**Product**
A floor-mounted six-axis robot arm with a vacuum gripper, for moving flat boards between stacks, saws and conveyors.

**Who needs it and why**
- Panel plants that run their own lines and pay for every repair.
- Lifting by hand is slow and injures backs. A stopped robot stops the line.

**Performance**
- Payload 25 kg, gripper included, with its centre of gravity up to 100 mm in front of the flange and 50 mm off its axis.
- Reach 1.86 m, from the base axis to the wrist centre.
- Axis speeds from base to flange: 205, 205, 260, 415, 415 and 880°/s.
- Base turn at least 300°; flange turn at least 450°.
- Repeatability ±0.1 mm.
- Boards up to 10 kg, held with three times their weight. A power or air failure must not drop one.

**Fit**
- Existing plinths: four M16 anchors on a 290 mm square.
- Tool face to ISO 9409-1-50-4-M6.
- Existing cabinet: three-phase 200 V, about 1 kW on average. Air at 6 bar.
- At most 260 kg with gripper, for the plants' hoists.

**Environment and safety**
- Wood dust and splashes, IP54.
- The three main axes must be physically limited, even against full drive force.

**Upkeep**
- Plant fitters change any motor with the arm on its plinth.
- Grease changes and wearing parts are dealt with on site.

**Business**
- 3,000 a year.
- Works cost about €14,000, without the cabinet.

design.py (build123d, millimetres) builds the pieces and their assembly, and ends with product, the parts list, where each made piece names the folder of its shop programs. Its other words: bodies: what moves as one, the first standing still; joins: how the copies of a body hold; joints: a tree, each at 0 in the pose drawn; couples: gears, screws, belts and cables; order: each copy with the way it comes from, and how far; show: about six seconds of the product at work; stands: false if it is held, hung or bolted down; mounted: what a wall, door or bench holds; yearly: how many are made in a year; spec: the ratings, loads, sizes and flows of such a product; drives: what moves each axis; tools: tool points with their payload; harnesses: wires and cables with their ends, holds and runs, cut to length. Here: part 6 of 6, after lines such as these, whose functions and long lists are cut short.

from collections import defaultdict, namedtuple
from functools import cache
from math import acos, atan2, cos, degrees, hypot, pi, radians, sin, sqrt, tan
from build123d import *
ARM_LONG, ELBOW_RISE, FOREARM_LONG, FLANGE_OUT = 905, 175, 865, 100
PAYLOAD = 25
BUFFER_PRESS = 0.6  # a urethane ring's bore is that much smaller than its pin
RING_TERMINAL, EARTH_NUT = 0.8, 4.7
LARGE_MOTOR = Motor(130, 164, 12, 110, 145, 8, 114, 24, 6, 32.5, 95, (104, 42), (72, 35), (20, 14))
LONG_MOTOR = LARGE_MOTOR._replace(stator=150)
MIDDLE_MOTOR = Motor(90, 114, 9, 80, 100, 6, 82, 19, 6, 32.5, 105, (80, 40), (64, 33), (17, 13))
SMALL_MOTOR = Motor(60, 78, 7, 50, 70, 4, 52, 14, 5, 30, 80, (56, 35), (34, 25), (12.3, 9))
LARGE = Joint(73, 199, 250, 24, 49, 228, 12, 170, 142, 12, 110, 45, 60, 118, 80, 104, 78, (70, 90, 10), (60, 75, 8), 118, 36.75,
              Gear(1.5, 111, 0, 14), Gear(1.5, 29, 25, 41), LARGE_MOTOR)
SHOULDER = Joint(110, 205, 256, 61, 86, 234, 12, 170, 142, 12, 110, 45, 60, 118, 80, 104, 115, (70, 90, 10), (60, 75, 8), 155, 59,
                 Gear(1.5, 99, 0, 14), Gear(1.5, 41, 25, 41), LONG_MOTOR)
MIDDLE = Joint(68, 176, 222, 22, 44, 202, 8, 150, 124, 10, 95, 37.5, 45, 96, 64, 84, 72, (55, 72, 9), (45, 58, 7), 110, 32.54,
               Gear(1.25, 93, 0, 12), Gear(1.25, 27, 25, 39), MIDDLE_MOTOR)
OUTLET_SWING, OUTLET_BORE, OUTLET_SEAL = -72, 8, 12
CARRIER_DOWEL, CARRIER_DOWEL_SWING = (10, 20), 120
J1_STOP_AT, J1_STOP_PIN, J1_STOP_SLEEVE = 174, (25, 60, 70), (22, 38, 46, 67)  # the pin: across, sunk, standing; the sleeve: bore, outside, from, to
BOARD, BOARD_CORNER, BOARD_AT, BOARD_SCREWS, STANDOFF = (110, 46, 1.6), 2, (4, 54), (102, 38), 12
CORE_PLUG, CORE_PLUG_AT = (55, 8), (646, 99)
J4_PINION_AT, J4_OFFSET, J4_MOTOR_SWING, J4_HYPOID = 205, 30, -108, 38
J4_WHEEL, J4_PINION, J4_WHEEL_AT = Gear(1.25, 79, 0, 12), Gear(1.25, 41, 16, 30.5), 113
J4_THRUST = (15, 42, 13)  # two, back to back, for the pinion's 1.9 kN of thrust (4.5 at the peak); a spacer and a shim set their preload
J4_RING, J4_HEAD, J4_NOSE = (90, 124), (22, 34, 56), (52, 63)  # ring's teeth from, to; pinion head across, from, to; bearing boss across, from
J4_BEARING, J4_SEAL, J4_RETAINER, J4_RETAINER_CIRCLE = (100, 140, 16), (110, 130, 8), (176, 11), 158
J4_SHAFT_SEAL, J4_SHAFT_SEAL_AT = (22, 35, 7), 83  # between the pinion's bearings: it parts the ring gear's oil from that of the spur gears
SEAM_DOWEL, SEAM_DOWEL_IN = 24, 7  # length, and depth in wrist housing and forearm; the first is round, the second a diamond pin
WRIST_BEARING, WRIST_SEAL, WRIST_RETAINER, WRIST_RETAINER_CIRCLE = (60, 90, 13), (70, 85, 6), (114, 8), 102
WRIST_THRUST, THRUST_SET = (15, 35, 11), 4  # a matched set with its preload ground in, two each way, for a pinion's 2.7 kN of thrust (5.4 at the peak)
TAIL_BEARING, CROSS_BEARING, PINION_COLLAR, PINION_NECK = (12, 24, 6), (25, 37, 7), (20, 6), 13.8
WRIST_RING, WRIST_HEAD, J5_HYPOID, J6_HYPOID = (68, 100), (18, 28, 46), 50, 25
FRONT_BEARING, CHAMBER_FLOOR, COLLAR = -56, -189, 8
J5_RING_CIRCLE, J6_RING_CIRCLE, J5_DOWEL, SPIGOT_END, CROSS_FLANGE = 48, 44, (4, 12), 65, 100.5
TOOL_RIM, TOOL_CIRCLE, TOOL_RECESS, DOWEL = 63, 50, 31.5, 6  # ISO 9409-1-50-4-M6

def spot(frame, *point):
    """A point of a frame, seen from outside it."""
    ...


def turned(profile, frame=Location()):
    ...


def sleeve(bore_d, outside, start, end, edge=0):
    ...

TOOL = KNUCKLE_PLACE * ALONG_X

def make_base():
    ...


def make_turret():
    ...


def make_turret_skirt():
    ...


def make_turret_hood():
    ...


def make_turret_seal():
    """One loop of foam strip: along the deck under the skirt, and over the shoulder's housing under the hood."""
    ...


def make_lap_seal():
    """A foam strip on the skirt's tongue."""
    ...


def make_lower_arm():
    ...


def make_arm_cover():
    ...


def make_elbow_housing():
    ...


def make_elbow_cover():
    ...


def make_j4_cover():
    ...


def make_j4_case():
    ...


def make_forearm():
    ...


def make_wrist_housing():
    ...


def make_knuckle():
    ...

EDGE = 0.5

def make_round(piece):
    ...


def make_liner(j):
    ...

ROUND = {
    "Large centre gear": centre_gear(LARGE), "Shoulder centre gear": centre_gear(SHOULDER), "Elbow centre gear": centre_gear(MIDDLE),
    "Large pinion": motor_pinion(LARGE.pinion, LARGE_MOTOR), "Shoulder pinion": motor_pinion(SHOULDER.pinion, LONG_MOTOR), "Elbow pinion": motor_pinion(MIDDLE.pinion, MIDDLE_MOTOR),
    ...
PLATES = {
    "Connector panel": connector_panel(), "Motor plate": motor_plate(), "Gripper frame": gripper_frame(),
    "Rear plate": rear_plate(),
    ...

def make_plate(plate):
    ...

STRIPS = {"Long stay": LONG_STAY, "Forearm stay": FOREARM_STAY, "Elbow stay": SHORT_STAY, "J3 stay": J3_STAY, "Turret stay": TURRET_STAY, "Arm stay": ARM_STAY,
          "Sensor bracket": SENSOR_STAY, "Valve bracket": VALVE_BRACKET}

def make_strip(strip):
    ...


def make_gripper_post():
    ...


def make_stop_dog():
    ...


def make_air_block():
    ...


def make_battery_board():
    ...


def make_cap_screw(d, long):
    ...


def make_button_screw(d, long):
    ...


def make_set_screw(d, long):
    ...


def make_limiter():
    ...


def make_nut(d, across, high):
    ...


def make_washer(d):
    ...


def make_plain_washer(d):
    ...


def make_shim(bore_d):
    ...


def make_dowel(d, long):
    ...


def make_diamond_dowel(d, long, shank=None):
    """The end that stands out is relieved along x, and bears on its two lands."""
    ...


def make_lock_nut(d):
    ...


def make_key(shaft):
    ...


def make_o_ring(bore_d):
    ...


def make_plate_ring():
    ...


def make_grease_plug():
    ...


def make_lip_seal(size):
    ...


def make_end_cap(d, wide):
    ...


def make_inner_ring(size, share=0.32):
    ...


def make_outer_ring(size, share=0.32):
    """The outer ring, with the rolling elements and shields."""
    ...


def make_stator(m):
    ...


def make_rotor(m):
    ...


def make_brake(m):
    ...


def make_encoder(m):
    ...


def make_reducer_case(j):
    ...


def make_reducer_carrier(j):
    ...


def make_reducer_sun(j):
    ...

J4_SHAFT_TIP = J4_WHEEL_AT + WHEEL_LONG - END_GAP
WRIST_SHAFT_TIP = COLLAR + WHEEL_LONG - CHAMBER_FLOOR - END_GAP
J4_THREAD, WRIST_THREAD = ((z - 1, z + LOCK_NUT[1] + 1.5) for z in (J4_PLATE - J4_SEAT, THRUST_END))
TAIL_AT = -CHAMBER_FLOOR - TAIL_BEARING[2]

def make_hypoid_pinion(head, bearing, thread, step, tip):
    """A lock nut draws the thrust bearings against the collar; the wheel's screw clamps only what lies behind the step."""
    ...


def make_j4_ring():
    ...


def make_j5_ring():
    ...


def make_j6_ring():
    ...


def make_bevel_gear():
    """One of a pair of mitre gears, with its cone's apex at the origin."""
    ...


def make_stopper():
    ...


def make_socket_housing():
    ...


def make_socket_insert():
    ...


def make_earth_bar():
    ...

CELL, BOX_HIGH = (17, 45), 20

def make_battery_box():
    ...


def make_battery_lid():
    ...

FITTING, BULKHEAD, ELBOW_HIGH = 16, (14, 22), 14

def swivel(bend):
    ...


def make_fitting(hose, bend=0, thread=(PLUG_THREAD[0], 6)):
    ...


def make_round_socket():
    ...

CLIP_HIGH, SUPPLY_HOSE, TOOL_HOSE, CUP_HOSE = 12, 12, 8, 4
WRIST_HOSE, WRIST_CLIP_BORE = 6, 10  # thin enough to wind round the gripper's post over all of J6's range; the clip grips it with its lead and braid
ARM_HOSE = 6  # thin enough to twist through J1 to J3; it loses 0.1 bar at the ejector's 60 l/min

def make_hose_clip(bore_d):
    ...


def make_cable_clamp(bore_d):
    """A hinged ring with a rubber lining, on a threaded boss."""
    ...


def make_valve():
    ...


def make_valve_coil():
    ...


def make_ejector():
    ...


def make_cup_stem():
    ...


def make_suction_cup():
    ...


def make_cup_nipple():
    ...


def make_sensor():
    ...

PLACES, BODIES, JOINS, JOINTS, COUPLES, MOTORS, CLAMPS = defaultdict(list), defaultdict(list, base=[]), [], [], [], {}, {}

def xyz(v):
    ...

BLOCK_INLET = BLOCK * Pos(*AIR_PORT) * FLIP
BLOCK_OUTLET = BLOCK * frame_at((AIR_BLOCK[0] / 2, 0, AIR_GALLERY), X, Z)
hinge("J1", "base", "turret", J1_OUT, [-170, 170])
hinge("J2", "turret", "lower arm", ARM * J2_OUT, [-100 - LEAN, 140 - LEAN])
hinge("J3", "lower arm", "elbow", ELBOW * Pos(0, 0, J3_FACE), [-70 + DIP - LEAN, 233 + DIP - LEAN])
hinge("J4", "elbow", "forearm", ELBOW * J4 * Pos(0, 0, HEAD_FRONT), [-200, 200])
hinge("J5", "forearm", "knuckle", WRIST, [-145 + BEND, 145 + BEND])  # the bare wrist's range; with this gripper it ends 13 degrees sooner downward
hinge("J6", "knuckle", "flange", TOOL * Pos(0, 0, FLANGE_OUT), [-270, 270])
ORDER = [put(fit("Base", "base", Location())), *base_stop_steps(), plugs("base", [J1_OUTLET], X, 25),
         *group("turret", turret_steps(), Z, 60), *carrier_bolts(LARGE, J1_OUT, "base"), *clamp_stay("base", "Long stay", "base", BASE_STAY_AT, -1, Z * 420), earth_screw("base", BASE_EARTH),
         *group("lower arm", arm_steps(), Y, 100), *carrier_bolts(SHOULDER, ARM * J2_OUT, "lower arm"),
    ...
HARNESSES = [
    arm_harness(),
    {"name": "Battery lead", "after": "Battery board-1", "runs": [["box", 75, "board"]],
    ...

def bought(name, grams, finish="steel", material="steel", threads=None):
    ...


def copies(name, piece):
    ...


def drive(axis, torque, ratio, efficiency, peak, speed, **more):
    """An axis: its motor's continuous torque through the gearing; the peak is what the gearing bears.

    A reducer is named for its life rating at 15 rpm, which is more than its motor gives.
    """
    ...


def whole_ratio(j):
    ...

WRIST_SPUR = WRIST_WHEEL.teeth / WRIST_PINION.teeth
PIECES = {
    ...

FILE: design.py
    "Cap screw M8x30": {"bought": "ISO4762 M8x30", "finish": "blackened steel"},
    "Cap screw M8x70": {"bought": "ISO4762 M8x70", "finish": "blackened steel"},
    "Cap screw M10x35": {"bought": "ISO4762 M10x35", "finish": "blackened steel"},
    "Cap screw M10x40": {"bought": "ISO4762 M10x40", "finish": "blackened steel"},
    "Cap screw M12x35": {"bought": "ISO4762 M12x35", "finish": "blackened steel"},
    "Set screw M8x16": {"bought": "ISO4026 M8x16", "finish": "blackened steel"},
    "Dowel 4x12": bought("diamond dowel pin 4 x 12, shank p6, head f7, hardened", 1),
    "Dowel 6x16": bought("diamond dowel pin 6 x 16, shank p6, head f7, hardened", 3),
    "Dowel 6x24": {"bought": "ISO2338 6x24"},
    "Diamond dowel 6x24": bought("diamond dowel pin 6 x 24, shank p6, head f7, hardened", 4),
    "Dowel 10x20": bought("diamond dowel pin 10 x 20, shank p6, head f7, hardened", 10),
    "Key 4x12": bought("parallel key DIN 6885 A 4 x 4 x 12", 1),
    "Key 5x20": bought("parallel key DIN 6885 A 5 x 5 x 20", 4),
    "Key 6x20": bought("parallel key DIN 6885 A 6 x 6 x 20", 5),
    "Key 8x20": bought("parallel key DIN 6885 A 8 x 7 x 20", 8),
    "O-ring 12": {"bought": "ORING 12x2"},
    "O-ring 45": {"bought": "ORING 45x2"},
    "O-ring 52": {"bought": "ORING 52x2"},
    "O-ring 60": {"bought": "ORING 60x2"},
    "O-ring 82": {"bought": "ORING 82x2"},
    "O-ring 91": {"bought": "ORING 91x2"},
    "O-ring 95": {"bought": "ORING 95x2"},
    "O-ring 106": {"bought": "ORING 106x2"},
    "O-ring 110": {"bought": "ORING 110x2"},
    "O-ring 114": {"bought": "ORING 114x2"},
    "O-ring 141": {"bought": "ORING 141x2"},
    "O-ring 180": {"bought": "ORING 180x2"},
    "O-ring 203": {"bought": "ORING 203x2"},
    "O-ring 209": {"bought": "ORING 209x2"},
    "Plate O-ring": bought("NBR O-ring, 2 mm cord, 128 mm inside when round", 1.5, "black rubber", "rubber NBR"),
    "Plain washer M5": {"bought": "ISO7089 M5"},
    "Plain washer M10": {"bought": "ISO7089 M10"},
    "Plain washer M12": {"bought": "ISO7089 M12"},
    "Shim 15": bought("shim ring DIN 988 15 x 21 x 0.5", 0.7),
    "Shim 25": bought("bearing shim ring 25 x 30 x 0.5", 0.8),
    "Shim 60": bought("shim ring DIN 988 60 x 75 x 0.5", 6.2),
    "Shim 100": bought("shim ring DIN 988 100 x 120 x 0.5", 13.6),
    "Washer M5": bought("large washer ISO 7094, size 5", 4),
    "Washer M6": bought("large washer ISO 7094, size 6", 5),
    "Washer M8": bought("large washer ISO 7094, size 8", 13),
}


if __name__ == "__main__":
    assembly = Compound(children=[
        *copies("Base", make_base()),  # Base
        *copies("Turret", make_turret()),  # Turret
        *copies("Lower arm", make_lower_arm()),  # Lower arm
        *copies("Elbow housing", make_elbow_housing()),  # Elbow housing
        *copies("J4 gear case", make_j4_case()),  # J4 gear case
        *copies("Forearm", make_forearm()),  # Forearm
        *copies("Wrist housing", make_wrist_housing()),  # Wrist housing
        *copies("Knuckle", make_knuckle()),  # Knuckle
        *copies("Turret hood", make_turret_hood()),  # Turret hood
        *copies("Turret skirt", make_turret_skirt()),  # Turret skirt
        *copies("Elbow cover", make_elbow_cover()),  # Elbow cover
        *copies("Arm cover", make_arm_cover()),  # Arm cover
        *copies("J4 cover", make_j4_cover()),  # J4 cover
        *copies("Large centre gear", make_round(ROUND["Large centre gear"])),  # Large centre gear
        *copies("Shoulder centre gear", make_round(ROUND["Shoulder centre gear"])),  # Shoulder centre gear
        *copies("Elbow centre gear", make_round(ROUND["Elbow centre gear"])),  # Elbow centre gear
        *copies("Large pinion", make_round(ROUND["Large pinion"])),  # Large pinion
        *copies("Shoulder pinion", make_round(ROUND["Shoulder pinion"])),  # Shoulder pinion
        *copies("Elbow pinion", make_round(ROUND["Elbow pinion"])),  # Elbow pinion
        *copies("J4 pinion", make_round(ROUND["J4 pinion"])),  # J4 pinion
        *copies("Wrist pinion", make_round(ROUND["Wrist pinion"])),  # Wrist pinion
        *copies("J4 wheel", make_round(ROUND["J4 wheel"])),  # J4 wheel
        *copies("Wrist wheel", make_round(ROUND["Wrist wheel"])),  # Wrist wheel
        *copies("Large guide pipe", make_round(ROUND["Large guide pipe"])),  # Large guide pipe
        *copies("Shoulder guide pipe", make_round(ROUND["Shoulder guide pipe"])),  # Shoulder guide pipe
        *copies("Small guide pipe", make_round(ROUND["Small guide pipe"])),  # Small guide pipe
        *copies("J4 retainer", make_round(ROUND["J4 retainer"])),  # J4 retainer
        *copies("Wrist retainer", make_round(ROUND["Wrist retainer"])),  # Wrist retainer
        *copies("J4 spindle", make_round(ROUND["J4 spindle"])),  # J4 spindle
        *copies("Wrist cover", make_round(ROUND["Wrist cover"])),  # Wrist cover
        *copies("Knuckle cap", make_round(ROUND["Knuckle cap"])),  # Knuckle cap
        *copies("Cross shaft", make_round(ROUND["Cross shaft"])),  # Cross shaft
        *copies("Tool flange", make_round(ROUND["Tool flange"])),  # Tool flange
        *copies("Flange collar", make_round(ROUND["Flange collar"])),  # Flange collar
        *copies("Bearing spacer", make_round(ROUND["Bearing spacer"])),  # Bearing spacer
        *copies("J4 spacer", make_round(ROUND["J4 spacer"])),  # J4 spacer
        *copies("Stop pin", make_round(ROUND["Stop pin"])),  # Stop pin
        *copies("Stop dog", make_stop_dog()),  # Stop dog
        *copies("Stopper pin", make_round(ROUND["Stopper pin"])),  # Stopper pin
        *copies("Large pipe liner", make_liner(LARGE)),  # Large pipe liner
        *copies("Shoulder pipe liner", make_liner(SHOULDER)),  # Shoulder pipe liner
        *copies("Small pipe liner", make_liner(MIDDLE)),  # Small pipe liner
        *copies("J4 mesh shim", make_plate(PLATES["J4 mesh shim"])),  # J4 mesh shim
        *copies("J5 mesh shim", make_plate(PLATES["J5 mesh shim"])),  # J5 mesh shim
        *copies("J6 mesh shim", make_plate(PLATES["J6 mesh shim"])),  # J6 mesh shim
        *copies("Seal sleeve", make_round(ROUND["Seal sleeve"])),  # Seal sleeve
        *copies("Wheel collar", make_round(ROUND["Wheel collar"])),  # Wheel collar
        *copies("Valve post", make_round(ROUND["Valve post"])),  # Valve post
        *copies("Gripper adapter", make_round(ROUND["Gripper adapter"])),  # Gripper adapter
        *copies("Connector panel", make_plate(PLATES["Connector panel"])),  # Connector panel
        *copies("Motor plate", make_plate(PLATES["Motor plate"])),  # Motor plate
        *copies("Gripper frame", make_plate(PLATES["Gripper frame"])),  # Gripper frame
        *copies("Rear plate", make_plate(PLATES["Rear plate"])),  # Rear plate
        *copies("Forearm lid", make_plate(PLATES["Forearm lid"])),  # Forearm lid
        *copies("Bearing keeper", make_round(ROUND["Bearing keeper"])),  # Bearing keeper
        *copies("Floor cover", make_plate(PLATES["Floor cover"])),  # Floor cover
        *copies("Floor gasket", make_plate(PLATES["Floor gasket"])),  # Floor gasket
        *copies("Panel gasket", make_plate(PLATES["Panel gasket"])),  # Panel gasket
        *copies("Rear gasket", make_plate(PLATES["Rear gasket"])),  # Rear gasket
        *copies("Lid gasket", make_plate(PLATES["Lid gasket"])),  # Lid gasket
        *copies("J4 gasket", make_plate(PLATES["J4 gasket"])),  # J4 gasket
        *copies("Elbow gasket", make_plate(PLATES["Elbow gasket"])),  # Elbow gasket
        *copies("Arm gasket", make_plate(PLATES["Arm gasket"])),  # Arm gasket
        *copies("Block gasket", make_plate(PLATES["Block gasket"])),  # Block gasket
        *copies("Knuckle gasket", make_plate(PLATES["Knuckle gasket"])),  # Knuckle gasket
        *copies("Long stay", make_strip(STRIPS["Long stay"])),  # Long stay
        *copies("Forearm stay", make_strip(STRIPS["Forearm stay"])),  # Forearm stay
        *copies("Elbow stay", make_strip(STRIPS["Elbow stay"])),  # Elbow stay
        *copies("J3 stay", make_strip(STRIPS["J3 stay"])),  # J3 stay
        *copies("Turret stay", make_strip(STRIPS["Turret stay"])),  # Turret stay
        *copies("Arm stay", make_strip(STRIPS["Arm stay"])),  # Arm stay
        *copies("Sensor bracket", make_strip(STRIPS["Sensor bracket"])),  # Sensor bracket
        *copies("Valve bracket", make_strip(STRIPS["Valve bracket"])),  # Valve bracket
        *copies("Gripper post", make_gripper_post()),  # Gripper post
        *copies("Air block", make_air_block()),  # Air block
        *copies("Battery board", make_battery_board()),  # Battery board
        *copies("J1 motor stator", make_stator(LARGE_MOTOR)),  # J1 motor stator
        *copies("J1 motor rotor", make_rotor(LARGE_MOTOR)),  # J1 motor rotor
        *copies("J1 motor brake", make_brake(LARGE_MOTOR)),  # J1 motor brake
        *copies("J1 motor encoder", make_encoder(LARGE_MOTOR)),  # J1 motor encoder
        *copies("J2 motor stator", make_stator(LONG_MOTOR)),  # J2 motor stator
        *copies("J2 motor rotor", make_rotor(LONG_MOTOR)),  # J2 motor rotor
        *copies("J2 motor brake", make_brake(LONG_MOTOR)),  # J2 motor brake
        *copies("J2 motor encoder", make_encoder(LONG_MOTOR)),  # J2 motor encoder
        *copies("J3 motor stator", make_stator(MIDDLE_MOTOR)),  # J3 motor stator
        *copies("J3 motor rotor", make_rotor(MIDDLE_MOTOR)),  # J3 motor rotor
        *copies("J3 motor brake", make_brake(MIDDLE_MOTOR)),  # J3 motor brake
        *copies("J3 motor encoder", make_encoder(MIDDLE_MOTOR)),  # J3 motor encoder
        *copies("Wrist motor stator", make_stator(SMALL_MOTOR)),  # Wrist motor stator
        *copies("Wrist motor rotor", make_rotor(SMALL_MOTOR)),  # Wrist motor rotor
        *copies("Wrist motor brake", make_brake(SMALL_MOTOR)),  # Wrist motor brake
        *copies("Wrist motor encoder", make_encoder(SMALL_MOTOR)),  # Wrist motor encoder
        *copies("Large reducer case", make_reducer_case(LARGE)),  # Large reducer case
        *copies("Large reducer carrier", make_reducer_carrier(LARGE)),  # Large reducer carrier
        *copies("Large reducer sun", make_reducer_sun(LARGE)),  # Large reducer sun
        *copies("Shoulder reducer case", make_reducer_case(SHOULDER)),  # Shoulder reducer case
        *copies("Shoulder reducer carrier", make_reducer_carrier(SHOULDER)),  # Shoulder reducer carrier
        *copies("Shoulder reducer sun", make_reducer_sun(SHOULDER)),  # Shoulder reducer sun
        *copies("Elbow reducer case", make_reducer_case(MIDDLE)),  # Elbow reducer case
        *copies("Elbow reducer carrier", make_reducer_carrier(MIDDLE)),  # Elbow reducer carrier
        *copies("Elbow reducer sun", make_reducer_sun(MIDDLE)),  # Elbow reducer sun
        *copies("J4 hypoid pinion", make_hypoid_pinion(J4_HEAD, J4_NOSE[1], J4_THREAD, J4_WHEEL_AT, J4_SHAFT_TIP)),  # J4 hypoid pinion
        *copies("J4 ring gear", make_j4_ring()),  # J4 ring gear
        *copies("J5 hypoid pinion", make_hypoid_pinion(WRIST_HEAD, -FRONT_BEARING, WRIST_THREAD, TAIL_AT, WRIST_SHAFT_TIP)),  # J5 hypoid pinion
        *copies("J5 ring gear", make_j5_ring()),  # J5 ring gear
        *copies("J6 hypoid pinion", make_hypoid_pinion(WRIST_HEAD, -FRONT_BEARING, WRIST_THREAD, TAIL_AT, WRIST_SHAFT_TIP)),  # J6 hypoid pinion
        *copies("J6 ring gear", make_j6_ring()),  # J6 ring gear
        *copies("Bevel gear", make_bevel_gear()),  # Bevel gear
        *copies("Large gear bearing inner ring", make_inner_ring(LARGE.bearing)),  # Large gear bearing inner ring
        *copies("Large gear bearing outer ring", make_outer_ring(LARGE.bearing)),  # Large gear bearing outer ring
        *copies("Elbow gear bearing inner ring", make_inner_ring(MIDDLE.bearing)),  # Elbow gear bearing inner ring
        *copies("Elbow gear bearing outer ring", make_outer_ring(MIDDLE.bearing)),  # Elbow gear bearing outer ring
        *copies("J4 bearing inner ring", make_inner_ring(J4_BEARING, 0.5)),  # J4 bearing inner ring
        *copies("J4 bearing outer ring", make_outer_ring(J4_BEARING, 0.5)),  # J4 bearing outer ring
        *copies("Wrist bearing inner ring", make_inner_ring(WRIST_BEARING, 0.5)),  # Wrist bearing inner ring
        *copies("Wrist bearing outer ring", make_outer_ring(WRIST_BEARING, 0.5)),  # Wrist bearing outer ring
        *copies("Pinion bearing inner ring", make_inner_ring(WRIST_THRUST)),  # Pinion bearing inner ring
        *copies("Pinion bearing outer ring", make_outer_ring(WRIST_THRUST)),  # Pinion bearing outer ring
        *copies("J4 thrust bearing inner ring", make_inner_ring(J4_THRUST)),  # J4 thrust bearing inner ring
        *copies("J4 thrust bearing outer ring", make_outer_ring(J4_THRUST)),  # J4 thrust bearing outer ring
        *copies("Tail bearing inner ring", make_inner_ring(TAIL_BEARING)),  # Tail bearing inner ring
        *copies("Tail bearing outer ring", make_outer_ring(TAIL_BEARING)),  # Tail bearing outer ring
        *copies("Cross bearing inner ring", make_inner_ring(CROSS_BEARING)),  # Cross bearing inner ring
        *copies("Cross bearing outer ring", make_outer_ring(CROSS_BEARING)),  # Cross bearing outer ring
        *copies("Lip seal 60", make_lip_seal(LARGE.seal)),  # Lip seal 60
        *copies("Lip seal 45", make_lip_seal(MIDDLE.seal)),  # Lip seal 45
        *copies("Lip seal 110", make_lip_seal(J4_SEAL)),  # Lip seal 110
        *copies("Lip seal 70", make_lip_seal(WRIST_SEAL)),  # Lip seal 70
        *copies("Lip seal 22", make_lip_seal(J4_SHAFT_SEAL)),  # Lip seal 22
        *copies("Core plug", make_end_cap(*CORE_PLUG)),  # Core plug
        *copies("Stop seat plug", make_end_cap(22, 7)),  # Stop seat plug
        *copies("Turret seal", make_turret_seal()),  # Turret seal
        *copies("Lap seal", make_lap_seal()),  # Lap seal
        *copies("Stopper", make_stopper()),  # Stopper
        *copies("Stop sleeve", turned(sleeve(J1_STOP_SLEEVE[0] - BUFFER_PRESS, *J1_STOP_SLEEVE[1:], EDGE))),  # Stop sleeve
        *copies("Limiter", make_limiter()),  # Limiter
        *copies("Earth bar", make_earth_bar()),  # Earth bar
        *copies("Cable clamp 10", make_cable_clamp(10)),  # Cable clamp 10
        *copies("Cable clamp 14", make_cable_clamp(14)),  # Cable clamp 14
        *copies("Cable clamp 16", make_cable_clamp(16)),  # Cable clamp 16
        *copies("Cable clamp 20", make_cable_clamp(20)),  # Cable clamp 20
        *copies("Grease plug", make_grease_plug()),  # Grease plug
        *copies("Socket housing", make_socket_housing()),  # Socket housing
        *copies("Socket insert", make_socket_insert()),  # Socket insert
        *copies("Battery box", make_battery_box()),  # Battery box
        *copies("Battery lid", make_battery_lid()),  # Battery lid
        *copies("Battery cell", turned(sleeve(0, CELL[0], 0, CELL[1]))),  # Battery cell
        *copies("Straight fitting", make_fitting(ARM_HOSE)),  # Straight fitting
        *copies("Angled fitting", make_fitting(SUPPLY_HOSE, 45)),  # Angled fitting
        *copies("Bulkhead fitting", make_fitting(TOOL_HOSE, 0, BULKHEAD)),  # Bulkhead fitting
        *copies("Inlet fitting", make_fitting(ARM_HOSE, 0, BULKHEAD)),  # Inlet fitting
        *copies("Bulkhead elbow", make_fitting(WRIST_HOSE, 90, BULKHEAD)),  # Bulkhead elbow
        *copies("Round socket", make_round_socket()),  # Round socket
        *copies("Hose clip", make_hose_clip(SUPPLY_HOSE)),  # Hose clip
        *copies("Wrist clip", make_hose_clip(WRIST_CLIP_BORE)),  # Wrist clip
        *copies("Valve", make_valve()),  # Valve
        *copies("Valve coil", make_valve_coil()),  # Valve coil
        *copies("Ejector", make_ejector()),  # Ejector
        *copies("Cup stem", make_cup_stem()),  # Cup stem
        *copies("Suction cup", make_suction_cup()),  # Suction cup
        *copies("Cup nipple", make_cup_nipple()),  # Cup nipple
        *copies("Board sensor", make_sensor()),  # Board sensor

        *copies("Standoff", turned(sleeve(3, 4.2, 0, STANDOFF))),  # Standoff
        *copies("Nut M4", make_nut(4, 7, 3.2)),  # Nut M4
        *copies("Nut M5", make_nut(5, 8, EARTH_NUT)),  # Nut M5
        *copies("Nut M12", make_nut(12, 18, 6)),  # Nut M12
        *copies("Nut M14", make_nut(BULKHEAD[0], 17, 4)),  # Nut M14
        *copies("Lock nut", make_lock_nut(WRIST_THRUST[0])),  # Lock nut
        *copies("Button screw M4x12", make_button_screw(4, 12)),  # Button screw M4x12
        *copies("Button screw M5x10", make_button_screw(5, 10)),  # Button screw M5x10
        *copies("Button screw M5x12", make_button_screw(5, 12)),  # Button screw M5x12
        *copies("Button screw M5x16", make_button_screw(5, 16)),  # Button screw M5x16
        *copies("Button screw M6x12", make_button_screw(6, 12)),  # Button screw M6x12
        *copies("Button screw M8x16", make_button_screw(8, 16)),  # Button screw M8x16
        *copies("Cap screw M3x8", make_cap_screw(3, 8)),  # Cap screw M3x8
        *copies("Cap screw M4x8", make_cap_screw(4, 8)),  # Cap screw M4x8
        *copies("Cap screw M4x12", make_cap_screw(4, 12)),  # Cap screw M4x12
        *copies("Cap screw M4x16", make_cap_screw(4, 16)),  # Cap screw M4x16
        *copies("Cap screw M4x30", make_cap_screw(4, 30)),  # Cap screw M4x30
        *copies("Cap screw M4x35", make_cap_screw(4, 35)),  # Cap screw M4x35
        *copies("Cap screw M5x10", make_cap_screw(5, 10)),  # Cap screw M5x10
        *copies("Cap screw M5x12", make_cap_screw(5, 12)),  # Cap screw M5x12
        *copies("Cap screw M5x16", make_cap_screw(5, 16)),  # Cap screw M5x16
        *copies("Cap screw M5x20", make_cap_screw(5, 20)),  # Cap screw M5x20
        *copies("Cap screw M5x30", make_cap_screw(5, 30)),  # Cap screw M5x30
        *copies("Cap screw M6x16", make_cap_screw(6, 16)),  # Cap screw M6x16
        *copies("Cap screw M6x20", make_cap_screw(6, 20)),  # Cap screw M6x20
        *copies("Cap screw M6x25", make_cap_screw(6, 25)),  # Cap screw M6x25
        *copies("Cap screw M6x35", make_cap_screw(6, 35)),  # Cap screw M6x35
        *copies("Cap screw M6x45", make_cap_screw(6, 45)),  # Cap screw M6x45
        *copies("Cap screw M8x25", make_cap_screw(8, 25)),  # Cap screw M8x25
        *copies("Cap screw M8x30", make_cap_screw(8, 30)),  # Cap screw M8x30
        *copies("Cap screw M8x70", make_cap_screw(8, 70)),  # Cap screw M8x70
        *copies("Cap screw M10x35", make_cap_screw(10, 35)),  # Cap screw M10x35
        *copies("Cap screw M10x40", make_cap_screw(10, 40)),  # Cap screw M10x40
        *copies("Cap screw M12x35", make_cap_screw(12, 35)),  # Cap screw M12x35
        *copies("Set screw M8x16", make_set_screw(8, 16)),  # Set screw M8x16
        *copies("Dowel 4x12", make_diamond_dowel(*J5_DOWEL)),  # Dowel 4x12
        *copies("Dowel 6x16", make_diamond_dowel(DOWEL, 16)),  # Dowel 6x16
        *copies("Dowel 6x24", make_dowel(DOWEL, SEAM_DOWEL)),  # Dowel 6x24
        *copies("Diamond dowel 6x24", make_diamond_dowel(DOWEL, SEAM_DOWEL, SEAM_DOWEL_IN)),  # Diamond dowel 6x24
        *copies("Dowel 10x20", make_diamond_dowel(*CARRIER_DOWEL)),  # Dowel 10x20
        *copies("Key 4x12", make_key(12)),  # Key 4x12
        *copies("Key 5x20", make_key(14)),  # Key 5x20
        *copies("Key 6x20", make_key(19)),  # Key 6x20
        *copies("Key 8x20", make_key(24)),  # Key 8x20
        *copies("O-ring 12", make_o_ring(OUTLET_SEAL)),  # O-ring 12
        *copies("O-ring 45", make_o_ring(45)),  # O-ring 45
        *copies("O-ring 52", make_o_ring(52)),  # O-ring 52
        *copies("O-ring 60", make_o_ring(60)),  # O-ring 60
        *copies("O-ring 82", make_o_ring(82)),  # O-ring 82
        *copies("O-ring 91", make_o_ring(91)),  # O-ring 91
        *copies("O-ring 95", make_o_ring(95)),  # O-ring 95
        *copies("O-ring 106", make_o_ring(106)),  # O-ring 106
        *copies("O-ring 110", make_o_ring(110)),  # O-ring 110
        *copies("O-ring 114", make_o_ring(114)),  # O-ring 114
        *copies("O-ring 141", make_o_ring(141)),  # O-ring 141
        *copies("O-ring 180", make_o_ring(180)),  # O-ring 180
        *copies("O-ring 203", make_o_ring(203)),  # O-ring 203
        *copies("O-ring 209", make_o_ring(209)),  # O-ring 209
        *copies("Plate O-ring", make_plate_ring()),  # Plate O-ring
        *copies("Plain washer M5", make_plain_washer(5)),  # Plain washer M5
        *copies("Plain washer M10", make_plain_washer(10)),  # Plain washer M10
        *copies("Plain washer M12", make_plain_washer(12)),  # Plain washer M12
        *copies("Shim 15", make_shim(15)),  # Shim 15
        *copies("Shim 25", make_shim(25)),  # Shim 25
        *copies("Shim 60", make_shim(60)),  # Shim 60
        *copies("Shim 100", make_shim(100)),  # Shim 100
        *copies("Washer M5", make_washer(5)),  # Washer M5
        *copies("Washer M6", make_washer(6)),  # Washer M6
        *copies("Washer M8", make_washer(8)),  # Washer M8
    ])

product = {
    "name": "Six-axis handling robot, 25 kg",
    "yearly": 3000,
    "pieces": PIECES,
    "bodies": dict(BODIES),
    "joins": JOINS,
    "joints": JOINTS,
    "couples": COUPLES,
    "drives": [drive("J1", 8, whole_ratio(LARGE), 0.82, 2400, 205), drive("J2", 12, whole_ratio(SHOULDER), 0.82, 2900, 205), drive("J3", 5, whole_ratio(MIDDLE), 0.82, 1200, 260),
               drive("J4", 1.6, J4_HYPOID * J4_WHEEL.teeth / J4_PINION.teeth, 0.6, 170, 415), drive("J5", 1.6, J5_HYPOID * WRIST_SPUR, 0.55, 130, 415),
               drive("J6", 1.6, J6_HYPOID * WRIST_SPUR, 0.62, 70, 880, **{"with": "J5"})],
    "tools": [{"on": "Tool flange-1", "at": xyz(spot(TOOL, 0, 0, FLANGE_OUT)), "payload_kg": PAYLOAD}],
    "harnesses": HARNESSES,
    "order": ORDER,
    "show": [{"move": {"J2": -14, "J3": -4, "J5": -10}, "seconds": 1},
             {"move": {"J1": 100, "J2": -30, "J3": 5, "J4": 60, "J5": -40, "J6": -140}, "seconds": 1.5},
             {"move": {"J1": 60, "J2": -8, "J3": -28, "J4": 0, "J5": 20, "J6": 0}, "seconds": 1.2},
             {"move": {"J1": -75, "J2": -30, "J3": 5, "J4": -60, "J5": -40, "J6": 140}, "seconds": 1.5},
             {"move": {"J1": 0, "J2": 0, "J3": 0, "J4": 0, "J5": 0, "J6": 0}, "seconds": 1.3}],
    "stands": False,
    "mounted": ["Base-1"],
    "spec": {"grams": 213000, "volts": 200, "watts": 1000, "mates": [["Tool flange-1", "PCD 50"]],
             "loads": [{"on": "Tool flange-1", "newtons": round(9.81 * PAYLOAD), "way": [0, 0, -1], "at": xyz(spot(TOOL, 0, 0, FLANGE_OUT))}],
             "flows": [{"of": "air", "bar": 6, "in": xyz(spot(BLOCK_INLET, 0, 0, 10)), "out": xyz(spot(BLOCK_OUTLET * swivel(45), 0, 0, 10)), "bore": 3.5}]},  # through the air block
}
